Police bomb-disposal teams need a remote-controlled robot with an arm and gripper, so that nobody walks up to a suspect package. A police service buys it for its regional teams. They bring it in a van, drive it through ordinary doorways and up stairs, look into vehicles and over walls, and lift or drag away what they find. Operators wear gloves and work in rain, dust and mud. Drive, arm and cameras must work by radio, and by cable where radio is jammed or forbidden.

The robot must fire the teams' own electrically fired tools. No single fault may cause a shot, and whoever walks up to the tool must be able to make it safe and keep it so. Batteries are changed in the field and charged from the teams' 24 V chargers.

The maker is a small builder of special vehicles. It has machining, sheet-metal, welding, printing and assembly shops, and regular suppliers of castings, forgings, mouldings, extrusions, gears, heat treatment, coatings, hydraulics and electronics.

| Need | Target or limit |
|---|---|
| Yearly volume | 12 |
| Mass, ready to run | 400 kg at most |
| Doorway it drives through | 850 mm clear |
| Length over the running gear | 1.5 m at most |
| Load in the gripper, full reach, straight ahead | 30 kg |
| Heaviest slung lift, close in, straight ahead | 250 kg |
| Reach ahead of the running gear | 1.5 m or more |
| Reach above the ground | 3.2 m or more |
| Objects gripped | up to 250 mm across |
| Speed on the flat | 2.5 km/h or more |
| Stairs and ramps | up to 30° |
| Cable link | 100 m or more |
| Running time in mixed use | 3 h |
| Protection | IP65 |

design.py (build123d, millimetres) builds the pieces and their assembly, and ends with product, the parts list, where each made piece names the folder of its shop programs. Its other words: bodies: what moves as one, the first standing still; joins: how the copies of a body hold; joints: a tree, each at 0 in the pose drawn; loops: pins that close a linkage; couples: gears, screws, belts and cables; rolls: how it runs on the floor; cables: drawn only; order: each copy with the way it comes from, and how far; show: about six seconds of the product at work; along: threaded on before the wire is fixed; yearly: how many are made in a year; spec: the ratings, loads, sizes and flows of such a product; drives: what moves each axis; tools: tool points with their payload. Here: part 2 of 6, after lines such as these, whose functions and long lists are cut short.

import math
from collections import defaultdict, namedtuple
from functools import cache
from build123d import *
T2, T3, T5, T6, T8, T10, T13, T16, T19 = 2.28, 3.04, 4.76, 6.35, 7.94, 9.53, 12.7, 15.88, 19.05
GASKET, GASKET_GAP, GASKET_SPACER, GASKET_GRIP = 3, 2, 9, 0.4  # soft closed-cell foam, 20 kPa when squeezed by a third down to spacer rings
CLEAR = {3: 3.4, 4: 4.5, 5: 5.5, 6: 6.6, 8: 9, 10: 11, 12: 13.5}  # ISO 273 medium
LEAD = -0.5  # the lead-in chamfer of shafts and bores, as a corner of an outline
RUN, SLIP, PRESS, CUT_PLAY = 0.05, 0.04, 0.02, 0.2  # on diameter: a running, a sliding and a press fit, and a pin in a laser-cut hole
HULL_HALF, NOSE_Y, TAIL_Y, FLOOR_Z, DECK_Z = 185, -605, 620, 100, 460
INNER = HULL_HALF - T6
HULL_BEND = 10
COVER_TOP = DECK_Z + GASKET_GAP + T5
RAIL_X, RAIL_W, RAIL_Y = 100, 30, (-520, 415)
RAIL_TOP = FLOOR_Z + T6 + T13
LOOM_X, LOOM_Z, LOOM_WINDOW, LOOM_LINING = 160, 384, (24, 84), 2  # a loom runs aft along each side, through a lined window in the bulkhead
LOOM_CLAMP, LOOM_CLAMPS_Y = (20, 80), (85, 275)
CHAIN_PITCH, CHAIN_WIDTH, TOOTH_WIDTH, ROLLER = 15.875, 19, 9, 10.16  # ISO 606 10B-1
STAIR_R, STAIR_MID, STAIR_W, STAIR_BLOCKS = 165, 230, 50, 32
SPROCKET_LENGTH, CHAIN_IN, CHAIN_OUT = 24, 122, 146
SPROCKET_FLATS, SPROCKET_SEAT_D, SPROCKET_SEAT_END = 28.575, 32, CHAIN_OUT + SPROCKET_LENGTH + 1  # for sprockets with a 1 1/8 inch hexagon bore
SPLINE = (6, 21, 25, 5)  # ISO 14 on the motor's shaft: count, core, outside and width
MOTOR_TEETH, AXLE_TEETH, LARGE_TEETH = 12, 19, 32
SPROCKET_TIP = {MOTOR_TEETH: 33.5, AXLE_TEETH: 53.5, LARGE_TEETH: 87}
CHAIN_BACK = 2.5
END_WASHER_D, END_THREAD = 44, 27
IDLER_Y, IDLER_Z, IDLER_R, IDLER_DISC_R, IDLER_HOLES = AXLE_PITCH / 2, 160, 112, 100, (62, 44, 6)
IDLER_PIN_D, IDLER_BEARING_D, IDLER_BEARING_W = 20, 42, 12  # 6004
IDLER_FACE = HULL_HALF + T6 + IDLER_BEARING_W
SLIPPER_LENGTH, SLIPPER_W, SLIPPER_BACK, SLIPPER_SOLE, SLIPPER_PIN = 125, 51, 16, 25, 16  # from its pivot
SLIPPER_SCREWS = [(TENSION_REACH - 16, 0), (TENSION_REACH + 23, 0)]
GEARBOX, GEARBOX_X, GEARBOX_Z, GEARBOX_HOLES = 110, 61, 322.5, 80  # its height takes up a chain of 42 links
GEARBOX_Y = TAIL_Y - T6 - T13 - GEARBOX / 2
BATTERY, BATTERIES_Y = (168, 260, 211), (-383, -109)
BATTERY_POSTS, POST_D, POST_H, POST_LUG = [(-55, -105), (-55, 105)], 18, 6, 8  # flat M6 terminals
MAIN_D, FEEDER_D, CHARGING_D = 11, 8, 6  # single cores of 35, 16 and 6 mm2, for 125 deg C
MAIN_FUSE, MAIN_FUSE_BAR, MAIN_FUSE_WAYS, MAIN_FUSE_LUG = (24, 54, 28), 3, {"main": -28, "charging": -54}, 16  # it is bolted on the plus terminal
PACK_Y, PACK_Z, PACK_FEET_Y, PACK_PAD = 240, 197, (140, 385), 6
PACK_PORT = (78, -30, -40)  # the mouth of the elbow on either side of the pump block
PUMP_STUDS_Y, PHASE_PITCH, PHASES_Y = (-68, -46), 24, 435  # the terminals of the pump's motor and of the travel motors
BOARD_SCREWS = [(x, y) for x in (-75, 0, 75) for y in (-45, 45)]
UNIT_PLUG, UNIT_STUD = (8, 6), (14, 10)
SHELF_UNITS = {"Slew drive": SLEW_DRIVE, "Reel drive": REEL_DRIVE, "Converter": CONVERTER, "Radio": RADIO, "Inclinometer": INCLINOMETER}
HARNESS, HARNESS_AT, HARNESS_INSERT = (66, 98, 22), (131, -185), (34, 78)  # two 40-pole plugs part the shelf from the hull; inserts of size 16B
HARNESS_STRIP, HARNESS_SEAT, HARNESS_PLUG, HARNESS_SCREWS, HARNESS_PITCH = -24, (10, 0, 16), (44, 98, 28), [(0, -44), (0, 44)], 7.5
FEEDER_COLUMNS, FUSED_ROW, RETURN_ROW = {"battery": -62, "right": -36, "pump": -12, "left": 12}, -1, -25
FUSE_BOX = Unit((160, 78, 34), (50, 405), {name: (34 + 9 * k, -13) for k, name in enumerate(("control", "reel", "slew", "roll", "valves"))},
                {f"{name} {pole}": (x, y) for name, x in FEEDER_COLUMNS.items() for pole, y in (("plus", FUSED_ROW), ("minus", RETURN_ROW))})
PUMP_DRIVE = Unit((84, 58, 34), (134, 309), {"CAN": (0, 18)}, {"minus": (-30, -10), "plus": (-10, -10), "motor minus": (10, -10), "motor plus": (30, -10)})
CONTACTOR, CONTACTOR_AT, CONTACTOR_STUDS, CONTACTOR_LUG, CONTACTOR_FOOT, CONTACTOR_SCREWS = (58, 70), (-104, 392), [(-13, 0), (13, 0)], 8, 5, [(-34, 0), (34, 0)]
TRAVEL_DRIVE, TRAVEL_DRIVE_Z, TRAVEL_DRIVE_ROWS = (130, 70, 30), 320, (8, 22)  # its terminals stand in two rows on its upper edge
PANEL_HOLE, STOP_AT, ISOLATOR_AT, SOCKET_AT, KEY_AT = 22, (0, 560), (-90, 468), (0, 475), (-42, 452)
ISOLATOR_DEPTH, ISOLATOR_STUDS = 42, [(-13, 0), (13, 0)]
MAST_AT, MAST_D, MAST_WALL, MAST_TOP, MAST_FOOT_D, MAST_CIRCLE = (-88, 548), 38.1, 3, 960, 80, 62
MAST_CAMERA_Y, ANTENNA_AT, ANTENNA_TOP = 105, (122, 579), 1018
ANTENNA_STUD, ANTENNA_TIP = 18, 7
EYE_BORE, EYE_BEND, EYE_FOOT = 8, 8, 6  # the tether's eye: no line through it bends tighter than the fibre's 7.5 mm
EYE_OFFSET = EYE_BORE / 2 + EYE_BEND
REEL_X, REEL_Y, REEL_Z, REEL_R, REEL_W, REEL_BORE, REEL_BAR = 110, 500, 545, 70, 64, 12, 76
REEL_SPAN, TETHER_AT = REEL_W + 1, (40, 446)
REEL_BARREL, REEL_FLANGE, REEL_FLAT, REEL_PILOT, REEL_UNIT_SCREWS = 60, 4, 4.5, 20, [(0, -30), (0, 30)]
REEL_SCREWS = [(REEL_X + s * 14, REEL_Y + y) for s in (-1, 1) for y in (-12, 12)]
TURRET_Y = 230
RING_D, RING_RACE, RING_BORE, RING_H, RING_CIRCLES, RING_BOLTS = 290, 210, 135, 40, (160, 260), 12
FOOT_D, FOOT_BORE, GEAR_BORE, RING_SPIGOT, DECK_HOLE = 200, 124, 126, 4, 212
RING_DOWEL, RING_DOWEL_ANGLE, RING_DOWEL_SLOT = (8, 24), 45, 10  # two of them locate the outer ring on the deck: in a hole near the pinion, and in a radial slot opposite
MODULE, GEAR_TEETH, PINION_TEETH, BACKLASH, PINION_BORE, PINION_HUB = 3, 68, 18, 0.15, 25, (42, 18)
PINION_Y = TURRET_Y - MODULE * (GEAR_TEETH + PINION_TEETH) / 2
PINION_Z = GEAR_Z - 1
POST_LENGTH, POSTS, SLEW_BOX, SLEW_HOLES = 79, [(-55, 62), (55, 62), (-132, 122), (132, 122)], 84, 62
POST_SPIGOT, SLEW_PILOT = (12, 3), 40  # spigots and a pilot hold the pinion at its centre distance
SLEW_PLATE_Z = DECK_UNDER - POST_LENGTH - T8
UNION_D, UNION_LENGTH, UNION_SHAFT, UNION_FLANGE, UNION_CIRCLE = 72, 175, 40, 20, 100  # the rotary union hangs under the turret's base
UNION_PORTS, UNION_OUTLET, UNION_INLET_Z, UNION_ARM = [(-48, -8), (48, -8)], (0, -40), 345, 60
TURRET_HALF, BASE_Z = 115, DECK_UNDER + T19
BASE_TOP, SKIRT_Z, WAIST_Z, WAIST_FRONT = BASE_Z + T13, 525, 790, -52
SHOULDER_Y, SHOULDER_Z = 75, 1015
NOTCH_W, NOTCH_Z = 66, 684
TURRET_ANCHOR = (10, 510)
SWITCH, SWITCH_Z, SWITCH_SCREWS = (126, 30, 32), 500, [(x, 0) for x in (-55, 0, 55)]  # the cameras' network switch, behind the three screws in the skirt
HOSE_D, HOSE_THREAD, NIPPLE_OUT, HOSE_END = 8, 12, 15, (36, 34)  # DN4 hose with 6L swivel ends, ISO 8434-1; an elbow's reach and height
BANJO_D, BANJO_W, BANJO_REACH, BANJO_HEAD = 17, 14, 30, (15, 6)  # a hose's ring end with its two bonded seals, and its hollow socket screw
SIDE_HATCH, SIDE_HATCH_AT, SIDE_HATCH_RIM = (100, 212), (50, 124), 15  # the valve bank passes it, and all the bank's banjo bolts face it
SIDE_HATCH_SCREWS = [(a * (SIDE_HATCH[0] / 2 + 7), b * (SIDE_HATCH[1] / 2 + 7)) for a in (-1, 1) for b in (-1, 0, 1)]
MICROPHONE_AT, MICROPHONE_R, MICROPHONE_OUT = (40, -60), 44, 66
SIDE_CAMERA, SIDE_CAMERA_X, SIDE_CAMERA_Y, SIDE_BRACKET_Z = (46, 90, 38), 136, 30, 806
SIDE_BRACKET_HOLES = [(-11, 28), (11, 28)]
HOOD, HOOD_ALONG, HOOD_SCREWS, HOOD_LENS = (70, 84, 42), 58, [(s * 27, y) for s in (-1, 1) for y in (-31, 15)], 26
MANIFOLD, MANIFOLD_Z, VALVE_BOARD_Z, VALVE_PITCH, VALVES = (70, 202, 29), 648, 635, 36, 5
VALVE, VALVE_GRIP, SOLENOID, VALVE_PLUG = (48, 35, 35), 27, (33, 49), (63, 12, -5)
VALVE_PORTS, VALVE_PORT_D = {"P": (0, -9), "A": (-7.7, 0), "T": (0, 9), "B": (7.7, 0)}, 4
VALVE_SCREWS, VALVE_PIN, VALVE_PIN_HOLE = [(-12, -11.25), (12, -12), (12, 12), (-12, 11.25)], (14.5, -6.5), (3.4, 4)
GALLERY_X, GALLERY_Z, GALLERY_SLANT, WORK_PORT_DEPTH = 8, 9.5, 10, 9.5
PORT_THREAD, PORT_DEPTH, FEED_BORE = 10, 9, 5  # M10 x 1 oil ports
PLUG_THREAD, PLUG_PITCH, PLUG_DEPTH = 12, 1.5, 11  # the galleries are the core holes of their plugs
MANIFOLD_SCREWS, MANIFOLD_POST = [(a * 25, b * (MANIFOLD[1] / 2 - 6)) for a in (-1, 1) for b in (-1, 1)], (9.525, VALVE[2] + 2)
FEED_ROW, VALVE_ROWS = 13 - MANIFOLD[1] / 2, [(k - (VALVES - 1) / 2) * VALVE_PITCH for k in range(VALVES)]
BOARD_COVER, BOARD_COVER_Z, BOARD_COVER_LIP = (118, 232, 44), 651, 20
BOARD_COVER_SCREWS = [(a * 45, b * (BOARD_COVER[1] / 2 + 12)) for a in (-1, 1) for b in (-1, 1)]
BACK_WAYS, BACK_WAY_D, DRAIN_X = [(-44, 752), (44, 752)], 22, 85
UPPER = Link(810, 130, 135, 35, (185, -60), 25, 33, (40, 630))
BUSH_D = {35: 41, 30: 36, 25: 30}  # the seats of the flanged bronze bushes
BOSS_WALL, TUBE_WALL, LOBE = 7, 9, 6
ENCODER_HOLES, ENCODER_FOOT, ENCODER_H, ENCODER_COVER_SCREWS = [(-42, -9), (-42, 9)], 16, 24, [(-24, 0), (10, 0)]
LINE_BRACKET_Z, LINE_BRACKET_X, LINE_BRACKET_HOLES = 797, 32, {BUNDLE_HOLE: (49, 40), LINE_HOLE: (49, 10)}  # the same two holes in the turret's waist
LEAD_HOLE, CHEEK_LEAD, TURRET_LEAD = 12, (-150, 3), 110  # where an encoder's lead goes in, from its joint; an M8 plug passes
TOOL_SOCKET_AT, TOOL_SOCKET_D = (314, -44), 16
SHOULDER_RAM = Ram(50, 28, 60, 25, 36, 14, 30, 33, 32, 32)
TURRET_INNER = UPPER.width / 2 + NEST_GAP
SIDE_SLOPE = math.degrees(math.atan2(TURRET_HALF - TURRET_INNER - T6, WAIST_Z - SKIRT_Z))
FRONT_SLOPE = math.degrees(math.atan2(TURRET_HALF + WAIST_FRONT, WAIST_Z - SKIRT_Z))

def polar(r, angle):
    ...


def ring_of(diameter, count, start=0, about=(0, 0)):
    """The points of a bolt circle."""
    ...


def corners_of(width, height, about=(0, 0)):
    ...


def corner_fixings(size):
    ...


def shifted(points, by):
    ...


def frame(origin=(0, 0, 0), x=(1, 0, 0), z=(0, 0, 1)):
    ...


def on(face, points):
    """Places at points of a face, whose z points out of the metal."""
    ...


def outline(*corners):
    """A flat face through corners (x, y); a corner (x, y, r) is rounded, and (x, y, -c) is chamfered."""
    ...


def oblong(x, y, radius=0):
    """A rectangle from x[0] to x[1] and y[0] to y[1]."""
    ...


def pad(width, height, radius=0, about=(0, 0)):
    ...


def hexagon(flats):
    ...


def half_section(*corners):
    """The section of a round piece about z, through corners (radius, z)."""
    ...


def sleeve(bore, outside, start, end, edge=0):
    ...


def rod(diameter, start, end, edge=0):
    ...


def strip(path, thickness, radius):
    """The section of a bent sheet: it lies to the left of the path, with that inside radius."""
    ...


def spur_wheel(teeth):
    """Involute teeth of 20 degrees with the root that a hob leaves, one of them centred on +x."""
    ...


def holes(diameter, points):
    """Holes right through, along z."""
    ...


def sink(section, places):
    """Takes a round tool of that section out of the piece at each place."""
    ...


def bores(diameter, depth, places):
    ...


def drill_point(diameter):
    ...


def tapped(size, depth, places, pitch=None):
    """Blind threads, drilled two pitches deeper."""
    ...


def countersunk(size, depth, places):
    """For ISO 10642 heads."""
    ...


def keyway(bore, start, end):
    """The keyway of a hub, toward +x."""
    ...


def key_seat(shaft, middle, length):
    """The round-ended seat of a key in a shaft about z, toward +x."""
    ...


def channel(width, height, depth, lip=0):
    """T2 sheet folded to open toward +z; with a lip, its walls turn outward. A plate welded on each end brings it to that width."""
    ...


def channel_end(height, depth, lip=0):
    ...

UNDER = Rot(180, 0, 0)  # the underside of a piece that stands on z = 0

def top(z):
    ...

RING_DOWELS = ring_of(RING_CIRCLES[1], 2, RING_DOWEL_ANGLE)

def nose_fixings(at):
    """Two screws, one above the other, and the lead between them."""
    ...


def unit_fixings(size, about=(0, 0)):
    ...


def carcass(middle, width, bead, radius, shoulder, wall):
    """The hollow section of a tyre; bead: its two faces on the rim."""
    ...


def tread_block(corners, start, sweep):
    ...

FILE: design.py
@cache
def make_stair_tyre():
    crown = STAIR_R - 6
    with BuildPart() as part:
        revolve(carcass(STAIR_MID, STAIR_W, (STAIR_MID - 20, STAIR_MID + 20), crown, 12, 7))
        add([tread_block([(crown - 6, STAIR_MID + s * 2), (STAIR_R, STAIR_MID + s * 3), (STAIR_R - 2, STAIR_MID + s * 22), (crown - 8, STAIR_MID + s * 23)],
                         (k + s / 4) * 360 / STAIR_BLOCKS, 7) for s in (-1, 1) for k in range(STAIR_BLOCKS)])
    return part.part


@cache
def make_idler_wheel():
    (circle, hole, count), seat = IDLER_HOLES, (IDLER_BEARING_D - PRESS) / 2
    with BuildPart() as part:
        revolve(half_section((seat - 3, 0), (IDLER_DISC_R, 0), (IDLER_DISC_R, T16), (seat, T16, LEAD), (seat, T16 - IDLER_BEARING_W), (seat - 3, T16 - IDLER_BEARING_W)))
        holes(hole, ring_of(2 * circle, count))
    return part.part


@cache
def make_idler_tyre():
    with BuildPart() as part:
        revolve(half_section((IDLER_DISC_R, 0), (IDLER_R, 0, 4), (IDLER_R, T16, 4), (IDLER_DISC_R, T16)))
    return part.part


@cache
def make_idler_pin():
    seat, tip, step = IDLER_PIN_D / 2, INNER - 9, HULL_HALF + 0.5
    with BuildPart() as part:
        revolve(half_section((0, tip), (6, tip, -1), (6, step - 4.15), (4.7, step - 4.15), (4.7, step), (seat, step, LEAD), (seat, IDLER_FACE),
                             (13, IDLER_FACE), (13, IDLER_FACE + 4, -1), (0, IDLER_FACE + 4)))
    return part.part


@cache
def make_idler_washer():
    with BuildPart() as part:
        revolve(sleeve(IDLER_PIN_D + 0.3, 27, 0, T6))
    return part.part


SLIPPER_TOP = frame((0, SLIPPER_BACK, 0), z=(0, 1, 0))


@cache
def make_chain_slipper():
    """A blade that its screw swings up to 54 mm into the chain's upper run, which takes up one pitch."""
    back, sole = SLIPPER_BACK, -SLIPPER_SOLE
    with BuildPart() as part:
        extrude(outline((-back, back, back - 1), (-back, -back, back - 1), (85, sole, 60), (SLIPPER_LENGTH, sole, 24), (SLIPPER_LENGTH, back, 2)), SLIPPER_W / 2 - 0.2, both=True)
        holes(SLIPPER_PIN, [(0, 0)])
        tapped(5, 13, on(SLIPPER_TOP, SLIPPER_SCREWS))
    return part.part


@cache
def make_slipper_plate():
    """The tension screw bears on it."""
    with BuildPart() as part:
        extrude(oblong((SLIPPER_SCREWS[0][0] - 7, SLIPPER_SCREWS[1][0] + 7), (-15, 15), 3), T5)
        holes(CLEAR[5], SLIPPER_SCREWS)
    return part.part


@cache
def make_slipper_sleeve():
    """The pivot of a slipper; the bolt clamps it to the hull's side."""
    bore, journal, end = CLEAR[10] / 2, (SLIPPER_PIN - CUT_PLAY) / 2, INNER - CHAIN_IN
    with BuildPart() as part:
        revolve(half_section((bore, 0), (journal, 0, LEAD), (journal, SLIPPER_W), (15, SLIPPER_W, LEAD), (15, end, LEAD), (bore, end)))
    return part.part


def spline(play=0):
    count, core, outside, width = SPLINE
    with BuildSketch(mode=Mode.PRIVATE) as section:
        with PolarLocations(outside / 2, count):
            Rectangle(outside / 2, width + play)
        Circle((outside + play) / 2, mode=Mode.INTERSECT)
        Circle((core + play) / 2)
    return section.sketch


@cache
def make_sprocket(teeth):
    bore, hub = (spline(SLIP), 42) if teeth == MOTOR_TEETH else (hexagon(SPROCKET_FLATS), 56)
    seats = CHAIN_PITCH / math.sin(math.pi / teeth)
    with BuildPart() as part:
        revolve(rod(2 * SPROCKET_TIP[teeth], (SPROCKET_LENGTH - TOOTH_WIDTH) / 2, (SPROCKET_LENGTH + TOOTH_WIDTH) / 2))
        with PolarLocations(seats / 2, teeth):
            add(Solid.extrude(outline((-ROLLER / 2, -4, 4), (8, -8), (8, 8), (-ROLLER / 2, 4, 4)), (0, 0, SPROCKET_LENGTH)), mode=Mode.SUBTRACT)
        revolve(rod(hub, 0, SPROCKET_LENGTH))
        extrude(bore, SPROCKET_LENGTH, mode=Mode.SUBTRACT)
    return part.part


def chain_loop(span, radii):
    lean = math.degrees(math.asin((radii[0] - radii[1]) / span))
    (a, b), (c, d) = ([shifted([polar(r, s * (90 - lean))], (x, 0))[0] for s in (1, -1)] for r, x in zip(radii, (0, span)))
    return Face(Wire([Edge.make_three_point_arc(a, (-radii[0], 0), b), Edge.make_line(b, d), Edge.make_three_point_arc(d, (span + radii[1], 0), c), Edge.make_line(c, a)]))


@cache
def make_chain(span, teeth):  # its links are drawn as one band
    loop = lambda more: chain_loop(span, [SPROCKET_TIP[count] + more for count in teeth])
    with BuildPart() as part:
        extrude(loop(CHAIN_BACK), CHAIN_WIDTH / 2, both=True)
        extrude(loop(-12), CHAIN_WIDTH / 2, both=True, mode=Mode.SUBTRACT)
        extrude(loop(0), TOOTH_WIDTH / 2 + 0.3, both=True, mode=Mode.SUBTRACT)
    return part.part


# The travel gearmotor: its output points along +z from the middle of the gearbox, its motor along -x
GEARBOX_TAPS = on(frame((GEARBOX / 2, 0, 0), (0, 1, 0), (1, 0, 0)), corners_of(GEARBOX_HOLES, GEARBOX_HOLES))
TRAVEL_SHAFT_END = CHAIN_OUT - 1 - GEARBOX_X
ALONG_MINUS_X = Rot(0, -90, 0)


@cache
def make_travel_gearbox():
    with BuildPart() as part:
        extrude(pad(GEARBOX, GEARBOX, 8), GEARBOX / 2, both=True)
        bores(32.1, GEARBOX - 15, [top(GEARBOX / 2)])
        bores(8, 18, GEARBOX_TAPS)
    return part.part


@cache
def make_travel_shaft():
    shoulder = CHAIN_IN - GEARBOX_X
    with BuildPart() as part:
        revolve(half_section((0, 15 - GEARBOX / 2), (16, 15 - GEARBOX / 2), (16, shoulder), (0, shoulder)))
        extrude(spline(), TRAVEL_SHAFT_END)
        bores(12, END_THREAD, [top(TRAVEL_SHAFT_END)])
    return part.part


PHASE_GLANDS = [Rot(0, 0, 45) * Pos(58, 0, GEARBOX_Y - GEARBOX / 2 - PHASES_Y + k * PHASE_PITCH) * Rot(0, 90, 0) for k in (-1, 0, 1)]


@cache
def make_travel_motor():
    """Each phase leaves its terminal box through a gland of its own."""
    with BuildPart() as part:
        extrude(pad(104, 104, 12), 12)
        revolve(rod(102, 12, 135, -3))
        extrude(PHASE_GLANDS[1] * top(-3) * pad(3 * PHASE_PITCH, 22, 3), -8)
        add([gland * top(-3) * make_can(FEEDER_D + 6, 3) for gland in PHASE_GLANDS])
    return part.part


@cache
def make_can(diameter, length):
    """The round case of a motor, brake or encoder."""
    with BuildPart() as part:
        revolve(half_section((0, 0), (diameter / 2, 0), (diameter / 2, length, -1.5), (0, length)))
    return part.part


# Bought supply units

POST_TAPS = on(top(BATTERY[2] + POST_H), BATTERY_POSTS)


@cache
def make_battery():
    with BuildPart() as part:
        extrude(pad(*BATTERY[:2], 6), BATTERY[2])
        chamfer([edge for edge in part.edges() if abs(edge.center().Z - BATTERY[2] / 2) > 1], 2)
        with Locations(*on(top(BATTERY[2]), BATTERY_POSTS)):
            Cylinder(POST_D / 2, 2 * POST_H)
        bores(6, 14, POST_TAPS)
    return part.part


@cache
def make_main_fuse():
    """Its bar lies on the battery's terminal, at the origin; two cube fuses stand on the bar under the cover, which rests on the lid."""
    width, length, height = MAIN_FUSE
    with BuildPart() as part:
        extrude(pad(width, length, 3, (0, sum(MAIN_FUSE_WAYS.values()) / 2)), height)
        extrude(top(POST_H) * oblong((-POST_D / 2, POST_D / 2), (-2 * POST_D, POST_D / 2), 3), MAIN_FUSE_BAR)
        holes(CLEAR[6], [(0, 0)])
    return part.part


@cache
def make_fuse_boot():
    """It is stretched over the main fuse's bolt."""
    with BuildPart() as part:
        revolve(half_section((0, 0), (POST_D / 2 + 1, 0), (POST_D / 2 + 1, 7, 2), (0, 7)))
        extrude(hexagon(0.96 * NUT_FLATS[6]), 4, mode=Mode.SUBTRACT)
    return part.part


@cache
def make_terminal_boot():
    """It is stretched over terminal, lug and bolt; the cable leaves toward +x."""
    bore = 0.96 * POST_D / 2
    with BuildPart() as part:
        revolve(half_section((bore, 0), (bore + 3, 0), (bore + 3, 16, 2), (0, 16), (0, 14), (bore, 14)))
        extrude(Plane.YZ * pad(10, 10, 5, (0, POST_LUG)), POST_D, mode=Mode.SUBTRACT)
    return part.part


PUMP_STUDS = [Pos(0, y, 0) * Rot(0, 45, 0) * top(57 + UNIT_STUD[1]) for y in PUMP_STUDS_Y]


@cache
def make_hydraulic_pack():
    """Motor, pump block and tank, along y; filter cap, relief valve and drain plug face down."""
    foot = RAIL_TOP + PACK_PAD - PACK_Z
    with BuildPart() as part:
        extrude(Plane.XZ * pad(120, 120, 6), 28, both=True)
        add(Rot(90, 0, 0) * make_can(114, 180))
        add([stud * top(-UNIT_STUD[1] - 2) * make_can(UNIT_STUD[0], UNIT_STUD[1] + 2) for stud in PUMP_STUDS])
        extrude(Plane.XZ.offset(-28) * pad(140, 132, 18), -212)
        add(Pos(0, 70, 60) * make_can(32, 14))
        add([Pos(x, y, -58) * UNDER * make_can(diameter, 20) for x, y, diameter in ((24, 0, 44), (-30, 0, 24), (0, 75, 20))])
        extrude(Plane.YZ * pad(18, 18, 4, (0, PACK_PORT[2])), PACK_PORT[0] + 8, both=True)
        add([Pos(s * PACK_PORT[0], 0, PACK_PORT[2]) * Rot(90, 0, 0) * make_can(12, -PACK_PORT[1]) for s in (-1, 1)])
        for y in PACK_FEET_Y:
            extrude(top(foot) * pad(2 * RAIL_X + RAIL_W, RAIL_W, 5, (0, y - PACK_Y)), 5)
            extrude(top(foot) * pad(70, RAIL_W, 0, (0, y - PACK_Y)), 25)
            holes(CLEAR[8], [(s * RAIL_X, y - PACK_Y) for s in (-1, 1)])
    return part.part


def cased(unit):
    """A sealed case with its plugs and studs on top."""
    extrude(pad(*unit.size[:2], 3), unit.size[2])
    for ways, boss in ((unit.plugs, UNIT_PLUG), (unit.studs, UNIT_STUD)):
        for at in on(top(unit.size[2]), ways.values()):
            add(at * make_can(*boss))


@cache
def make_shelf_unit(name):
    with BuildPart() as part:
        cased(SHELF_UNITS[name])
        bores(4, 8, on(UNDER, unit_fixings(SHELF_UNITS[name].size)))
    return part.part


@cache
def make_pump_drive():
    with BuildPart() as part:
        cased(PUMP_DRIVE)
        holes(CLEAR[4], corner_fixings(PUMP_DRIVE.size))
    return part.part


@cache
def make_fuse_box():
    """Under caps, a bolted 41 x 12 mm strip fuse stands over each feeder's stud and a blade fuse over each plug; the lower studs are the return bar."""
    face = top(FUSE_BOX.size[2])
    with BuildPart() as part:
        cased(FUSE_BOX)
        for x in list(FEEDER_COLUMNS.values())[1:]:
            extrude(face * pad(16, 45, 3, (x, FUSED_ROW + 15)), 6)
        for x, y in FUSE_BOX.plugs.values():
            extrude(face * pad(7, 22, 1, (x, y + 24)), 6)
        holes(CLEAR[4], corner_fixings(FUSE_BOX.size))
    return part.part


@cache
def make_contactor():
    with BuildPart() as part:
        extrude(pad(80, 30, 6), CONTACTOR_FOOT)
        add(make_can(*CONTACTOR))
        add([at * make_can(UNIT_STUD[0], 2 * CONTACTOR_LUG) for at in on(top(CONTACTOR[1]), CONTACTOR_STUDS)])
        holes(CLEAR[4], CONTACTOR_SCREWS)
    return part.part


def on_drive_edge(x, row):
    return frame((x, TRAVEL_DRIVE[1] / 2 + 4, TRAVEL_DRIVE_ROWS[row]), z=(0, 1, 0))


DRIVE_STUDS = {"plus": on_drive_edge(-12, 0), "minus": on_drive_edge(12, 0), **{phase: on_drive_edge((k - 1) * PHASE_PITCH, 1) for k, phase in enumerate("UVW")}}
DRIVE_PLUGS = {"brake": on_drive_edge(44, 1), "encoder": on_drive_edge(56, 1), "CAN": on_drive_edge(-50, 1)}


@cache
def make_travel_drive():
    """Its base lies on the hull's side, which takes its heat."""
    with BuildPart() as part:
        extrude(pad(*TRAVEL_DRIVE[:2], 3), TRAVEL_DRIVE[2])
        add([at * top(-4) * make_can(boss[0], 4) for ways, boss in ((DRIVE_STUDS, UNIT_STUD), (DRIVE_PLUGS, UNIT_PLUG)) for at in ways.values()])
        bores(4, 8, on(UNDER, corner_fixings(TRAVEL_DRIVE)))
    return part.part


HARNESS_TAPS = on(Pos(*HARNESS_SEAT), HARNESS_SCREWS)


@cache
def make_harness_socket():
    """The leads that are crimped to its contacts leave through the seal along its inner side."""
    width, length, height = HARNESS
    with BuildPart() as part:
        extrude(pad(width, length, 3), HARNESS_SEAT[2])
        extrude(pad(width + 2 * HARNESS_STRIP, length, 3, (HARNESS_STRIP, 0)), height)
        extrude(Pos(*HARNESS_SEAT) * pad(HARNESS_INSERT[0] + 0.2, HARNESS_INSERT[1] + 0.2, 3), -10, mode=Mode.SUBTRACT)
        bores(4, 8, on(UNDER, unit_fixings(HARNESS)) + HARNESS_TAPS)
    return part.part


@cache
def make_harness_plug():
    with BuildPart() as part:
        extrude(pad(*HARNESS_PLUG[:2], 3), HARNESS_PLUG[2])
        extrude(pad(*HARNESS_INSERT, 3), -9)
        holes(CLEAR[4], HARNESS_SCREWS)
    return part.part


@cache
def make_loom_grommet():
    """It lines a window from z = -T6 to 0."""
    grown = lambda more: pad(LOOM_WINDOW[0] + 2 * more, LOOM_WINDOW[1] + 2 * more, 6 + more)
    with BuildPart() as part:
        extrude(grown(LOOM_LINING), 1.5)
        extrude(grown(0), -T6)
        extrude(top(-T6) * grown(0.4), -1.5)
        extrude(grown(-LOOM_LINING), 2 * T6, both=True, mode=Mode.SUBTRACT)
    return part.part


@cache
def make_loom_clamp():
    """A padded strap on a base that is bonded on z = 0; the loom runs along x."""
    (width, height), middle = LOOM_CLAMP, INNER - LOOM_X
    with BuildPart() as part:
        extrude(pad(25, height), middle - width / 2)
        extrude(Plane.YZ * pad(height + 3, width + 3, 5.5, (0, middle)), 6, both=True)
        extrude(Plane.YZ * pad(height, width, 4, (0, middle)), 6, both=True, mode=Mode.SUBTRACT)
    return part.part


CLIP_BASE = 2


@cache
def make_cable_clip(diameter):
    """It is bonded on z = 0; the cable runs along x."""
    middle = CLIP_BASE + diameter / 2
    with BuildPart() as part:
        extrude(pad(16, diameter + 8, 2), CLIP_BASE)
        revolve(top(middle) * Rot(0, 90, 0) * sleeve(diameter, diameter + 3, -4, 4), Axis((0, 0, middle), (1, 0, 0)))
        extrude(top(middle) * pad(8, 0.6 * diameter), diameter, mode=Mode.SUBTRACT)
    return part.part


NOSE_TAPS = on(UNDER, nose_fixings((0, 0)))


@cache
def make_lamp():
    """A square LED lamp that shines along +z."""
    with BuildPart() as part:
        extrude(pad(26, 38, 4), 30)
        extrude(top(30) * pad(45, 45, 8), 34)
        extrude(top(64) * pad(39, 39, 6), -1.5, mode=Mode.SUBTRACT)
        sink(half_section((0, 0), (18, 0), (6, -10), (3, -10), (3, -7, 2), (0, -7)), [top(62.5)])
        bores(4, 8, NOSE_TAPS)
    return part.part


@cache
def make_nose_camera():
    with BuildPart() as part:
        extrude(pad(40, 44, 3), 12)
        add(Pos(0, -46, 34) * Rot(-90, 0, 0) * make_can(54, 98))
        extrude(Plane.XZ.offset(46) * pad(84, 50, 6, (0, 34)), 5)
        add([Pos(x, -46, 51) * Rot(-90, 0, 0) * make_can(9, 4) for x in (-35, 35)])
        add(Pos(0, 30, 34) * make_can(42, 32))
        bores(28, 3, [Pos(0, 30, 66)])
        bores(4, 8, NOSE_TAPS)
    return part.part


@cache
def make_nose_laser():
    with BuildPart() as part:
        extrude(pad(18, 40, 3), 50)
        add([Pos(0, y, 50) * make_can(16, 12) for y in (-10, 10)])
        bores(4, 8, NOSE_TAPS)
    return part.part


@cache
def make_loudspeaker():
    with BuildPart() as part:
        revolve(half_section((28, 0), (32, 0), (32, 3), (17, 16), (17, 26), (0, 26), (0, 10)))
    return part.part


@cache
def make_stop_button():
    with BuildPart() as part:
        revolve(half_section((0, -42), (10, -42), (10, -16), (PANEL_HOLE / 2, -16), (PANEL_HOLE / 2, 0), (15, 0), (15, 10), (9, 12), (9, 18), (20, 18), (20, 30, 9), (0, 30)))
    return part.part


@cache
def make_arming_switch():
    """With its key, which comes out only when it is off."""
    with BuildPart() as part:
        revolve(half_section((0, -42), (10, -42), (10, -16), (PANEL_HOLE / 2, -16), (PANEL_HOLE / 2, 0), (15, 0), (15, 8, -2), (0, 8)))
        extrude(Plane.XZ * outline((-4, 8), (4, 8), (4, 12), (11, 16, 4), (11, 30, 6), (-11, 30, 6), (-11, 16, 4), (-4, 12)), 1.25, both=True)
    return part.part


@cache
def make_charging_socket():
    with BuildPart() as part:
        revolve(half_section((0, -28), (10, -28), (10, -16), (PANEL_HOLE / 2, -16), (PANEL_HOLE / 2, 0), (15, 0), (15, 14, -2), (0, 14)))
    return part.part


@cache
def make_oil_filler():
    with BuildPart() as part:
        revolve(half_section((0, -28), (5, -28), (5, -16), (PANEL_HOLE / 2, -16), (PANEL_HOLE / 2, 0), (15, 0), (15, 14, 3), (0, 14)))
    return part.part


@cache
def make_vent(tail=0):
    """A breather; with a hose tail, it leads the batteries' gas overboard."""
    with BuildPart() as part:
        revolve(rod(12, -12, 0))
        extrude(hexagon(17), 7)
        if tail:
            revolve(rod(6, -tail, 0))
            holes(4, [(0, 0)])
    return part.part


@cache
def make_tool_socket():
    with BuildPart() as part:
        revolve(half_section((0, -10), (TOOL_SOCKET_D / 2, -10), (TOOL_SOCKET_D / 2, 0), (12, 0), (12, 4), (10, 4), (10, 14, 3), (0, 14)))
    return part.part


@cache
def make_isolator():
    with BuildPart() as part:
        revolve(half_section((0, -ISOLATOR_DEPTH), (24, -ISOLATOR_DEPTH, -3), (24, 0), (PANEL_HOLE / 2, 0), (PANEL_HOLE / 2, 16), (0, 16)))
        add([at * make_can(UNIT_STUD[0], 2 * CONTACTOR_LUG) for at in on(top(-ISOLATOR_DEPTH) * UNDER, ISOLATOR_STUDS)])
        extrude(top(16) * pad(18, 6, 2), 16)
    return part.part


# Mast, antenna and reel

@cache
def make_mast_foot():
    with BuildPart() as part:
        revolve(sleeve(BACK_WAY_D + 6, MAST_FOOT_D, 0, T8))
        holes(6, ring_of(MAST_CIRCLE, 4, 45))
    return part.part


@cache
def make_mast_tube():
    with BuildPart() as part:
        revolve(sleeve(MAST_D - 2 * MAST_WALL, MAST_D, 0, MAST_TOP - COVER_TOP - T8))
    return part.part


MAST_CAMERA_SCREWS = [(-22, 0), (22, 0)]


@cache
def make_mast_head():
    with BuildPart() as part:
        extrude(Plane.XZ.offset(30) * strip([(-46, -32), (-46, 0), (46, 0), (46, -32)], T5, 8), -MAST_CAMERA_Y - 75)
        holes(CLEAR[5], shifted(MAST_CAMERA_SCREWS, (0, MAST_CAMERA_Y)))
        holes(12, [(0, 0), (0, MAST_CAMERA_Y)])
    return part.part


@cache
def make_mast_camera():
    """A pan and tilt dome that hangs from z = 0."""
    with BuildPart() as part:
        revolve(half_section((0, 0), (40, 0), (40, -50), (36, -50), (36, -105, 34), (0, -105)))
        bores(5, 10, on(top(0), MAST_CAMERA_SCREWS))
    return part.part


EYE_Z = ANTENNA_TOP - EYE_BEND
WHIP = EYE_Z - EYE_FOOT - COVER_TOP


@cache
def make_antenna():  # the coils of its spring foot are drawn as ribs
    coils = [corner for z in range(20, 110, 6) for corner in ((6, z), (8, z + 3, 2))]
    with BuildPart() as part:
        revolve(half_section((0, -ANTENNA_STUD), (5, -ANTENNA_STUD), (5, 0), (8, 0), (8, 18), *coils, (6, 110), (8, 112), (8, 195, -1), (6, 195), (6, 202), (8, 202, -1), (8, 228, -3),
                             (5, 228), (4.5, WHIP), (2.5, WHIP), (2.5, WHIP + ANTENNA_TIP, LEAD), (0, WHIP + ANTENNA_TIP)))
    return part.part


@cache
def make_tether_eye():
    """The tether comes up through it and runs out over its round lip in any direction, high over the wheels."""
    throat, rim, half = EYE_BORE / 2, EYE_OFFSET + EYE_BEND + 1, EYE_BEND + 0.5
    with BuildPart() as part:
        revolve(half_section((throat, -half, EYE_BEND), (rim, -half), (rim, half, EYE_BEND), (throat, half, EYE_BEND)))
        split(bisect_by=Plane.XY.offset(-EYE_FOOT))
        tapped(5, ANTENNA_TIP + 1.5, [Pos(EYE_OFFSET, 0, -EYE_FOOT) * UNDER])
    return part.part


@cache
def make_reel_bracket():
    """Its inner face stands at x = 0, with the foot toward +x."""
    height, side = REEL_Z - COVER_TOP, frame((0, 0, 0), (0, 1, 0), (1, 0, 0))
    with BuildPart() as part:
        extrude(Plane.XZ * strip([(-T3, height + REEL_BAR + 10), (-T3, 0), (28, 0)], T3, 4), 22, both=True)
        bores(CLEAR[5], T3, on(top(T3), [(x - REEL_X + REEL_SPAN / 2, y - REEL_Y) for x, y in REEL_SCREWS if x < REEL_X]))
        bores(REEL_PILOT + CUT_PLAY, T3, on(side, [(0, height)]))
        bores(4, T3, on(side, shifted(REEL_UNIT_SCREWS, (0, height))))
        bores(CLEAR[5], T3, on(side, [(0, height + REEL_BAR)]))
    return part.part


@cache
def make_reel_bar():
    with BuildPart() as part:
        revolve(rod(9.525, 0, REEL_SPAN, LEAD))
        tapped(5, 12, [UNDER, top(REEL_SPAN)])
    return part.part


REEL_SET_SCREWS = [frame((0, REEL_BARREL / 2, REEL_W / 2 + z), z=(0, 1, 0)) for z in (-16, 16)]
REEL_SHAFT = T3 + 26


@cache
def make_reel_drum():
    """Set screws lock it to the shafts of motor and rotary joint; between them the fibre's inner end goes down to the joint."""
    barrel, flange, bore = REEL_BARREL / 2, REEL_FLANGE, REEL_BORE / 2
    with BuildPart() as part:
        revolve(half_section((bore, 0, -0.3), (REEL_R, 0, LEAD), (REEL_R, flange), (barrel, flange), (barrel, REEL_W - flange),
                             (REEL_R, REEL_W - flange), (REEL_R, REEL_W, LEAD), (bore, REEL_W, -0.3)))
        bores(6, barrel, REEL_SET_SCREWS)
        bores(8, barrel, [frame((0, barrel, REEL_W / 2), z=(0, 1, 0))])
    return part.part


@cache
def make_tether():  # its turns are drawn as one ring
    with BuildPart() as part:
        revolve(sleeve(REEL_BARREL, 2 * REEL_R - 8, REEL_FLANGE, REEL_W - REEL_FLANGE))
    return part.part


def reel_unit(*case):
    """It is flanged to the outer face of a bracket, at z = 0."""
    with BuildPart() as part:
        extrude(pad(40, 72, 18), 5)
        revolve(half_section((0, -T3), (REEL_PILOT / 2, -T3, LEAD), (REEL_PILOT / 2, 0), *case))
        holes(CLEAR[4], REEL_UNIT_SCREWS)
        bores(REEL_BORE + RUN, 20 + T3, [top(-T3) * UNDER])
    return part.part


@cache
def make_reel_motor():
    return reel_unit((24, 0), (24, 30, -2), (16, 30), (16, 46, -2), (0, 46))


@cache
def make_reel_shaft(bore=0):
    with BuildPart() as part:
        revolve(rod(REEL_BORE - SLIP, -REEL_SHAFT, 20, LEAD))
        extrude(top(-REEL_SHAFT) * oblong((-REEL_BORE, REEL_BORE), (REEL_FLAT, REEL_BORE)), 20, mode=Mode.SUBTRACT)
        if bore:
            holes(bore, [(0, 0)])
    return part.part


@cache
def make_reel_joint():
    return reel_unit((15, 0), (15, 28, -2), (0, 28))


# Slewing unit

def race(side):
    """The raceway between the two rings; the balls aren't drawn."""
    r = RING_RACE / 2 + side * 0.05
    return [(r, RING_H / 2 - 5), (r + 5, RING_H / 2), (r, RING_H / 2 + 5)]


RING_TAPS = on(top(RING_H), ring_of(RING_CIRCLES[1], RING_BOLTS))


@cache
def make_outer_ring():
    with BuildPart() as part:
        revolve(half_section((RING_RACE / 2 + 0.05, 3), *race(1), (RING_RACE / 2 + 0.05, RING_H), (RING_D / 2, RING_H, -1), (RING_D / 2, 3, -1)))
        bores(10, 22, RING_TAPS)
        bores(RING_DOWEL[0] + PRESS, RING_DOWEL[1] / 2, on(top(RING_H), RING_DOWELS[1:]))
        with BuildSketch(Plane.XY.offset(RING_H)), Locations(RING_DOWELS[0]):
            SlotOverall(RING_DOWEL_SLOT, RING_DOWEL[0] + PRESS, rotation=RING_DOWEL_ANGLE)
        extrude(amount=-RING_DOWEL[1] / 2, mode=Mode.SUBTRACT)
    return part.part


@cache
def make_inner_ring():
    with BuildPart() as part:
        revolve(half_section((RING_RACE / 2 - 0.05, 0), *race(-1), (RING_RACE / 2 - 0.05, RING_H), (RING_BORE / 2, RING_H, -1), (RING_BORE / 2, 0, -1)))
        holes(CLEAR[10], ring_of(RING_CIRCLES[0], RING_BOLTS, 15))
    return part.part

@cache
def make_turret_foot():
    pilot = (RING_BORE - 0.1) / 2
    with BuildPart() as part:
        revolve(half_section((FOOT_BORE / 2, -RING_SPIGOT, -1), (pilot, -RING_SPIGOT, LEAD), (pilot, 0), (FOOT_D / 2, 0, LEAD), (FOOT_D / 2, T19, -1), (FOOT_BORE / 2, T19, -1)))
        holes(CLEAR[10], ring_of(RING_CIRCLES[0], RING_BOLTS, 15))
    return part.part


@cache
def make_v_ring():
    with BuildPart() as part:
        revolve(half_section((FOOT_D / 2, 2), (FOOT_D / 2 + 5, 2), (FOOT_D / 2 + 9, 0), (FOOT_D / 2 + 11, 0), (FOOT_D / 2 + 6, 3.5), (FOOT_D / 2 + 6, BASE_Z - DECK_Z), (FOOT_D / 2, BASE_Z - DECK_Z)))
    return part.part


def gear_spigot():
    """It centres the gear in the inner ring."""
    r = (RING_BORE - SLIP) / 2
    return half_section((0, 0), (r, 0), (r, T19 + RING_SPIGOT, LEAD), (0, T19 + RING_SPIGOT))


@cache
def make_slew_gear():
    with BuildPart() as part:
        extrude(spur_wheel(GEAR_TEETH), T19)
        revolve(gear_spigot())
        holes(GEAR_BORE, [(0, 0)])
        holes(CLEAR[10], ring_of(RING_CIRCLES[0], RING_BOLTS, 15))
    return part.part


PINION_SCREW = frame((0, -PINION_HUB[0] / 2, -PINION_HUB[1] / 2), z=(0, -1, 0))


@cache
def make_slew_pinion():
    with BuildPart() as part:
        extrude(spur_wheel(PINION_TEETH), T19)
        revolve(rod(PINION_HUB[0], -PINION_HUB[1], 0))
        holes(PINION_BORE, [(0, 0)])
        keyway(PINION_BORE, -PINION_HUB[1], T19)
        bores(6, PINION_HUB[0] / 2, [PINION_SCREW])
    return part.part


@cache
def make_slew_plate():
    """Its tongue takes the torque arm of the rotary union."""
    tongue = TURRET_Y - UNION_ARM
    half = [(68, 48, 10), (146, 110, 10), (146, 141, 10), (22, 141, 10), (12, tongue + 11, 10)]
    with BuildPart() as part:
        extrude(outline(*half, *[(-x, y, r) for x, y, r in half[::-1]]), T8)
        holes(POST_SPIGOT[0], POSTS)
        countersunk(8, T8, [Pos(*post) * UNDER for post in POSTS])
        holes(SLEW_PILOT, [(0, PINION_Y)])
        holes(CLEAR[6], corners_of(SLEW_HOLES, SLEW_HOLES, (0, PINION_Y)))
        holes(CLEAR[6], [(0, tongue)])
    return part.part


@cache
def make_slew_post():
    r, spigot, length = 11, (POST_SPIGOT[0] - SLIP) / 2, POST_SPIGOT[1]
    with BuildPart() as part:
        revolve(half_section((0, -length), (spigot, -length, LEAD), (spigot, 0), (r, 0, LEAD), (r, POST_LENGTH, LEAD), (spigot, POST_LENGTH),
                             (spigot, POST_LENGTH + length, LEAD), (0, POST_LENGTH + length)))
        tapped(8, 23, [top(-length) * UNDER, top(POST_LENGTH + length)])
    return part.part


SLEW_TAPS = on(top(0), corners_of(SLEW_HOLES, SLEW_HOLES))
SLEW_KEY = (PINION_Z - SLEW_PLATE_Z + (T19 - PINION_HUB[1]) / 2, 32)


@cache
def make_slew_gearbox():
    """A planetary and worm gearbox that hangs from z = 0."""
    with BuildPart() as part:
        extrude(pad(SLEW_BOX, SLEW_BOX, 8), -76)
        add(Pos(-SLEW_BOX / 2, 24, -40) * Rot(0, 90, 0) * make_can(60, SLEW_BOX))
        revolve(rod(SLEW_PILOT - SLIP, -5, 5, LEAD))
        bores(30.1, 71, [top(5)])
        bores(6, 14, SLEW_TAPS)
    return part.part


@cache
def make_slew_shaft():
    r, shoulder, end = (PINION_BORE - SLIP) / 2, PINION_Z - PINION_HUB[1] - SLEW_PLATE_Z, PINION_Z + T19 - SLEW_PLATE_Z
    with BuildPart() as part:
        revolve(half_section((0, -66), (15, -66), (15, shoulder), (r, shoulder), (r, end, LEAD), (0, end)))
        key_seat(PINION_BORE, *SLEW_KEY)
    return part.part


# The rotary union; z counts from the underside of the turret's base
UNION_SCREWS, UNION_TAPS = ring_of(UNION_CIRCLE, 4, 45), on(top(0), UNION_PORTS)
UNION_INLETS = [frame((s * UNION_D / 2, 0, UNION_INLET_Z - BASE_Z), (0, -1, -1), (s, 0, 0)) for s in (-1, 1)]
UNION_ARM_TAP = Pos(0, -UNION_ARM, SLEW_PLATE_Z + T8 - BASE_Z) * UNDER


@cache
def make_union_rotor():
    """Its flange sits in the turret's foot, with the oil ports and the leads' gland on top."""
    with BuildPart() as part:
        revolve(rod(FOOT_BORE - 0.1, -UNION_FLANGE, 0, -1))
        revolve(rod(UNION_SHAFT, 15 - UNION_LENGTH, -UNION_FLANGE))
        add(Pos(*UNION_OUTLET) * make_can(28, T13 + 4))
        holes(CLEAR[6], UNION_SCREWS)
        bores(PORT_THREAD, PORT_DEPTH, UNION_TAPS)
    return part.part


@cache
def make_union_stator():
    """A thin torque arm keeps it from turning and gives to the run-out."""
    with BuildPart() as part:
        revolve(rod(UNION_D, -UNION_LENGTH, -UNION_FLANGE - 1, -2))
        extrude(top(UNION_INLET_Z - BASE_Z) * pad(UNION_D, 20), 10, both=True)
        extrude(UNION_ARM_TAP * oblong((-10, 10), (-UNION_ARM, 9), 8), -2)
        extrude(UNION_ARM_TAP * hexagon(12), -9)
        bores(6, 9, [UNION_ARM_TAP])
        bores(UNION_SHAFT + 0.1, UNION_LENGTH - 15, [top(0)])
        bores(PORT_THREAD, PORT_DEPTH, UNION_INLETS)
    return part.part


# Turret

SIDE_FACE = Pos(TURRET_HALF, 0, SKIRT_Z) * Rot(0, -SIDE_SLOPE, 0) * frame(x=(0, 1, 0), z=(1, 0, 0))
FRONT_FACE = Pos(0, -TURRET_HALF, SKIRT_Z) * Rot(90 - FRONT_SLOPE, 0, 0)
SKIRT_FACE = frame((0, -TURRET_HALF, SWITCH_Z), z=(0, -1, 0))
CHEEK_FACE = frame((TURRET_INNER + T6, 0, 0), (0, 1, 0), (1, 0, 0))
TURRET_LEADS = [(SHOULDER_Y, SHOULDER_Z - TURRET_LEAD), (SIDE_CAMERA_Y + 65, SIDE_BRACKET_Z + 10)]


def boss_d(pin):
    return BUSH_D[pin] + 2 * BOSS_WALL


def between_sides(gap):
    """The outline of a wall between the turret's sides."""
    half = [(TURRET_HALF - T6 - gap, BASE_TOP), (TURRET_HALF - T6 - gap, SKIRT_Z - 1), (TURRET_INNER - gap, WAIST_Z - 1)]
    return outline(*half, *[(-x, z) for x, z in half[::-1]])


@cache
def make_turret_base():
    with BuildPart() as part:
        extrude(pad(2 * TURRET_HALF, 2 * TURRET_HALF, 2), T13)
        holes(10, ring_of(RING_CIRCLES[0], RING_BOLTS, 15))
        holes(6, UNION_SCREWS)
        holes(20, UNION_PORTS)
        holes(30, [UNION_OUTLET])
    return part.part


@cache
def make_turret_side():
    crown, cheek = SHOULDER_Z + 38, TURRET_INNER + T6
    with BuildPart() as part:
        extrude(Plane.XZ * strip([(TURRET_HALF, BASE_TOP), (TURRET_HALF, SKIRT_Z), (cheek, WAIST_Z), (cheek, crown)], T6, HULL_BEND), TURRET_HALF, both=True)
        extrude(Plane.YZ * outline((-TURRET_HALF, BASE_TOP), (TURRET_HALF, BASE_TOP), (TURRET_HALF, crown, 38), (SHOULDER_Y - 18, crown, 38), (WAIST_FRONT + 12, 935, 20),
                                   (WAIST_FRONT, WAIST_Z + 6), (WAIST_FRONT, WAIST_Z - 6), (-TURRET_HALF, SKIRT_Z + 6)), TURRET_HALF, mode=Mode.INTERSECT)
        extrude(SIDE_FACE * pad(*SIDE_HATCH, 12, SIDE_HATCH_AT), -T6, mode=Mode.SUBTRACT)
        bores(5, T6, on(SIDE_FACE, shifted(SIDE_HATCH_SCREWS, SIDE_HATCH_AT)) + on(CHEEK_FACE, shifted(SIDE_BRACKET_HOLES, (SIDE_CAMERA_Y, SIDE_BRACKET_Z))))
        bores(boss_d(UPPER.pin) + CUT_PLAY, T6, on(CHEEK_FACE, [(SHOULDER_Y, SHOULDER_Z)]))
        bores(LEAD_HOLE, T6, on(CHEEK_FACE, TURRET_LEADS))
    return part.part


@cache
def make_turret_other_side():
    with BuildPart() as part:
        add(make_turret_side())
        mirror(about=Plane.YZ, mode=Mode.REPLACE)
    return part.part


@cache
def make_turret_front():
    notch = (NOTCH_Z - SKIRT_Z) / math.cos(math.radians(FRONT_SLOPE))
    with BuildPart() as part:
        extrude(Plane.YZ * strip([(WAIST_FRONT - 2 * math.tan(math.radians(FRONT_SLOPE)), WAIST_Z - 2), (-TURRET_HALF, SKIRT_Z), (-TURRET_HALF, BASE_TOP)], T5, 8), TURRET_HALF, both=True)
        extrude(Plane.XZ * between_sides(0), TURRET_HALF, mode=Mode.INTERSECT)
        extrude(FRONT_FACE * oblong((-NOTCH_W / 2, NOTCH_W / 2), (notch, notch + 160), 26), 2 * T5, both=True, mode=Mode.SUBTRACT)
        bores(4, T5, on(FRONT_FACE, shifted(HOOD_SCREWS, (0, HOOD_ALONG))))
        bores(12, T5, on(FRONT_FACE, [(0, HOOD_ALONG)]))
        bores(CLEAR[5], T5, on(SKIRT_FACE, SWITCH_SCREWS))
    return part.part


@cache
def make_turret_back():
    with BuildPart() as part:
        extrude(between_sides(0), T5)
        holes(CLEAR[5], shifted(MANIFOLD_SCREWS, (0, MANIFOLD_Z)))
        holes(4.2, [(y, VALVE_BOARD_Z + x) for x, y in BOARD_SCREWS])
        holes(4, shifted(BOARD_COVER_SCREWS, (0, BOARD_COVER_Z)))
        for x in (-DRAIN_X, DRAIN_X):
            extrude(pad(16, 12, 4, (x, BASE_TOP)), T5, mode=Mode.SUBTRACT)
        holes(BACK_WAY_D, BACK_WAYS)
    return part.part


@cache
def make_turret_lug():
    foot = BASE_TOP - TURRET_ANCHOR[1]
    with BuildPart() as part:
        extrude(outline((-28, foot), (28, foot), (24, 24, 22), (-24, 24, 22)), T10)
        holes(SHOULDER_RAM.pin, [(0, 0)])
    return part.part


@cache
def make_line_bracket():
    """It holds the arm's lines at the waist."""
    (_, back), (_, front) = LINE_BRACKET_HOLES.values()
    with BuildPart() as part:
        extrude(outline((LINE_BRACKET_X, front - 17, 6), (TURRET_INNER, front - 17), (TURRET_INNER, back + 20), (LINE_BRACKET_X, back + 20, 6)), T5)
        for diameter, at in LINE_BRACKET_HOLES.items():
            holes(diameter, [at])
    return part.part


@cache
def make_shoulder_doubler():
    """x points up the turret, to the shoulder pin."""
    with BuildPart() as part:
        extrude(outline((34, -34, 32), (34, 34, 32), (-150, 28, 10), (-150, -28, 10)), T5)
        extrude(pad(70, 18, 9, (-100, 0)), T5, mode=Mode.SUBTRACT)
        holes(boss_d(UPPER.pin) + CUT_PLAY, [(0, 0)])
        holes(4, ENCODER_HOLES)
    return part.part


def hatch(*stalk):
    with BuildPart() as part:
        extrude(pad(SIDE_HATCH[0] + 2 * SIDE_HATCH_RIM, SIDE_HATCH[1] + 2 * SIDE_HATCH_RIM, 8), T3)
        holes(CLEAR[5], SIDE_HATCH_SCREWS)
        if stalk:
            holes(CLEAR[10], stalk)
    return part.part


@cache
def make_side_hatch():
    return hatch()


@cache
def make_microphone_hatch():
    return hatch(MICROPHONE_AT)


@cache
def make_microphone():
    with BuildPart() as part:
        revolve(half_section((0, -15), (5, -15), (5, 0), (11, 0), (11, MICROPHONE_OUT), (0, MICROPHONE_OUT)))
        with Locations((0, 0, MICROPHONE_OUT)):
            Sphere(MICROPHONE_R)
    return part.part


SIDE_CAMERA_SCREWS = [(0, -11), (0, 11)]


@cache
def make_side_bracket():
    """Its back lies on the cheek at x = 0."""
    out = SIDE_CAMERA_X - TURRET_INNER - T6
    with BuildPart() as part:
        extrude(Plane.XZ * strip([(0, 40), (0, 0), (out + 18, 0)], T3, 4), 20, both=True)
        bores(CLEAR[5], T3, on(frame((T3, 0, 0), (0, 1, 0), (1, 0, 0)), SIDE_BRACKET_HOLES))
        holes(CLEAR[4], shifted(SIDE_CAMERA_SCREWS, (out, 0)))
    return part.part


@cache
def make_side_camera():
    """It hangs from z = 0 and looks along -y."""
    width, length, height = SIDE_CAMERA
    with BuildPart() as part:
        extrude(Plane.XZ * oblong((-width / 2, width / 2), (-height, 0), 6), length / 2, both=True)
        bores(24, 3, [Pos(0, -length / 2, -height / 2) * Rot(90, 0, 0)])
        bores(4, 8, on(top(0), SIDE_CAMERA_SCREWS))
    return part.part


HOOD_FACE = Pos(0, -8, HOOD[2]) * Rot(FRONT_SLOPE, 0, 0)  # upright on the sloping front
HOOD_SEAT = 12


@cache
def make_camera_hood():
    width, height, depth = HOOD
    front = lambda y: depth + (y + 8) * math.tan(math.radians(FRONT_SLOPE))
    with BuildPart() as part:
        extrude(Plane.YZ * outline((-height / 2, 0), (height / 2, 0), (height / 2, front(height / 2) - 22), (height / 2 - 14, front(height / 2 - 14), 3),
                                   (-height / 2, front(-height / 2), 3)), width / 2, both=True)
        bores(HOOD_LENS + 0.3, 30, [HOOD_FACE])
        bores(17, 22, [top(22)])
        holes(CLEAR[4], HOOD_SCREWS)
        bores(9, depth + 20, on(top(depth + 20 + HOOD_SEAT), HOOD_SCREWS))
    return part.part


@cache
def make_bullet_camera(diameter, length):
    """It looks along +z, from its front at z = 0."""
    with BuildPart() as part:
        revolve(half_section((0, -length), (diameter / 2, -length), (diameter / 2, 0, LEAD), (diameter / 3, 0), (diameter / 4, -2), (0, -2)))
    return part.part


@cache
def make_board_cover():
    with BuildPart() as part:
        channel(*BOARD_COVER, BOARD_COVER_LIP)
        holes(CLEAR[4], BOARD_COVER_SCREWS)
    return part.part


@cache
def make_board_cover_end():
    with BuildPart() as part:
        channel_end(*BOARD_COVER[1:], 3 * T2)
    return part.part


SWITCH_PORTS = [frame((15 * (k - 3.5), SWITCH[1] / 2, SWITCH[2] - 9), z=(0, 1, 0)) for k in range(8)]


@cache
def make_camera_switch():
    """It stands with its back on z = 0; its sockets face +y."""
    with BuildPart() as part:
        extrude(pad(*SWITCH[:2], 3), SWITCH[2])
        bores(10, 3, SWITCH_PORTS)
        bores(5, 8, on(UNDER, SWITCH_SCREWS))
    return part.part


@cache
def make_board_gasket():
    width, height, _ = BOARD_COVER
    with BuildPart() as part:
        extrude(pad(width + 6, height + 2 * BOARD_COVER_LIP, 4), GASKET)
        extrude(pad(width - 6, height - 6, 3), GASKET, mode=Mode.SUBTRACT)
        holes(GASKET_SPACER - GASKET_GRIP, BOARD_COVER_SCREWS)
    return part.part


# The manifold lies on z = 0 with its valves on top; y runs up the turret
FEED_PORTS, WORK_PORTS = ([frame((s * MANIFOLD[0] / 2, y, z), (0, 0, -1), (s, 0, 0)) for y in rows for s in (-1, 1)]
                          for rows, z in (([FEED_ROW], GALLERY_Z), (VALVE_ROWS, MANIFOLD[2] - WORK_PORT_DEPTH)))
PLUG_PORTS = [frame((s * GALLERY_X, end * MANIFOLD[1] / 2, GALLERY_Z), z=(0, end, 0)) for end in (-1, 1) for s in (-1, 1)]
STATIONS = [Pos(0, y, MANIFOLD[2]) for y in VALVE_ROWS]
SLANTED_PORTS = [station * Pos(*VALVE_PORTS[port]) * Rot(0, s * GALLERY_SLANT, 0) for station in STATIONS for port, s in (("P", 1), ("T", -1))]
SLANT_DEPTH, DROP_DEPTH, CROSS_DEPTH = MANIFOLD[2] - GALLERY_Z + 2, WORK_PORT_DEPTH, MANIFOLD[0] / 2 - VALVE_PORTS["B"][0] + FEED_BORE / 2
PORT_TAP, VALVE_TAP = PORT_DEPTH + 1, 9.5


def drilled(diameter, depth, places):
    """Holes that end in the drill's point; they may start on a slant."""
    sink(half_section((0, 1), (diameter / 2, 1), (diameter / 2, -depth), (0, -depth - drill_point(diameter))), places)


@cache
def make_manifold():
    """Pressure and return galleries run its length; P and T of each valve slant down into them, and A and B cross over them to a port on either side."""
    width, length, height = MANIFOLD
    with BuildPart() as part:
        extrude(pad(width, length), height)
        bores(PLUG_THREAD - PLUG_PITCH, length, PLUG_PORTS[:2])
        bores(PLUG_THREAD, PLUG_DEPTH, PLUG_PORTS)
        tapped(PORT_THREAD, PORT_TAP, FEED_PORTS + WORK_PORTS, 1)
        drilled(FEED_BORE, width / 2 - GALLERY_X, FEED_PORTS)
        drilled(FEED_BORE, CROSS_DEPTH, WORK_PORTS)
        drilled(VALVE_PORT_D, SLANT_DEPTH, SLANTED_PORTS)
        bores(VALVE_PORT_D, DROP_DEPTH, [station * Pos(*VALVE_PORTS[port]) for station in STATIONS for port in "AB"])
        bores(*VALVE_PIN_HOLE, [station * Pos(*VALVE_PIN) for station in STATIONS])
        tapped(5, VALVE_TAP, [screw for station in STATIONS for screw in on(station, VALVE_SCREWS)] + on(top(height), MANIFOLD_SCREWS))
    return part.part


@cache
def make_manifold_post():
    with BuildPart() as part:
        revolve(sleeve(CLEAR[5], MANIFOLD_POST[0], 0, MANIFOLD_POST[1]))
    return part.part


@cache
def make_valve():  # the O-rings in its face aren't drawn
    """A proportional spool valve with a solenoid at each end, and one plug for both."""
    length, width, height = VALVE
    with BuildPart() as part:
        extrude(pad(length, width, 2), height)
        add([Pos(s * length / 2, 0, height / 2) * Rot(0, s * 90, 0) * make_can(*SOLENOID) for s in (-1, 1)])
        extrude(top(VALVE_PLUG[2]) * pad(12, 7, 2, VALVE_PLUG[:2]), height / 2 - VALVE_PLUG[2])
        add(Pos(*VALVE_PIN, -3) * make_pin(3, 4))
        holes(CLEAR[5], VALVE_SCREWS)
        bores(9.5, height - VALVE_GRIP, on(top(height), VALVE_SCREWS))
        bores(VALVE_PORT_D, 12, [Pos(*port) * UNDER for port in VALVE_PORTS.values()])
    return part.part


@cache
def make_port_plug():  # its taper isn't drawn
    with BuildPart() as part:
        revolve(rod(PLUG_THREAD, 1 - PLUG_DEPTH, 0, LEAD))
        extrude(hexagon(6), -5, mode=Mode.SUBTRACT)
    return part.part


@cache
def make_banjo():
    """The ring end of a hose with its seals, on a port at z = 0; its ferrule points along +x."""
    middle, stem = BANJO_W / 2, Axis((0, 0, BANJO_W / 2), (1, 0, 0))
    with BuildPart() as part:
        revolve(rod(BANJO_D, 0, BANJO_W, -1))
        revolve(top(middle) * ABOUT_X * half_section((0, 0), (3.5, 0), (3.5, 12), (5.5, 12, LEAD), (5.5, BANJO_REACH, LEAD), (0, BANJO_REACH)), stem)
        holes(PORT_THREAD + 0.1, [(0, 0)])
        sink(rod(PORT_THREAD + 3, -3, 3), [top(middle)])
        bores(4, BANJO_REACH, [Pos(BANJO_REACH, 0, middle) * ABOUT_X])
    return part.part


BANJO_BOLT = BANJO_W + PORT_DEPTH - 1


@cache
def make_banjo_bolt():
    head, height = BANJO_HEAD
    with BuildPart() as part:
        revolve(half_section(*shank(PORT_THREAD, BANJO_BOLT), (PORT_THREAD / 2, 0), (head / 2, 0), (head / 2, height, LEAD), (0, height)))
        extrude(top(height) * hexagon(6), -5, mode=Mode.SUBTRACT)
        bores(5, BANJO_BOLT - 4, [top(-BANJO_BOLT) * UNDER])
        bores(4, PORT_THREAD, [Pos(PORT_THREAD / 2, 0, -BANJO_W / 2) * ABOUT_X])
    return part.part


@cache
def make_hose_nipple():
    with BuildPart() as part:
        revolve(rod(PORT_THREAD, -8, 0))
        revolve(rod(HOSE_THREAD, 0, NIPPLE_OUT, LEAD))
        extrude(hexagon(14), 6)
        holes(4, [(0, 0)])
    return part.part


HOSE_NUT = (8, 21)


@cache
def make_hose_end(elbow):
    """Swivel nut, tube and crimped ferrule, as they sit on a nipple."""
    (reach, height), (start, end), bend = HOSE_END, HOSE_NUT, 10
    with BuildPart() as part:
        extrude(top(start) * hexagon(14), end - start)
        bores(HOSE_THREAD, NIPPLE_OUT, [top(NIPPLE_OUT)])
        revolve(rod(7, end, height - bend))
        if elbow:
            with BuildSketch(Plane.XY.offset(height - bend)):
                Circle(3.5)
            revolve(axis=Axis((bend, 0, height - bend), (0, 1, 0)), revolution_arc=90)
        with Locations(Pos(bend, 0, height) * ABOUT_X if elbow else top(height - bend)):
            Cylinder(6, reach - bend, align=(Align.CENTER, Align.CENTER, Align.MIN))
    return part.part
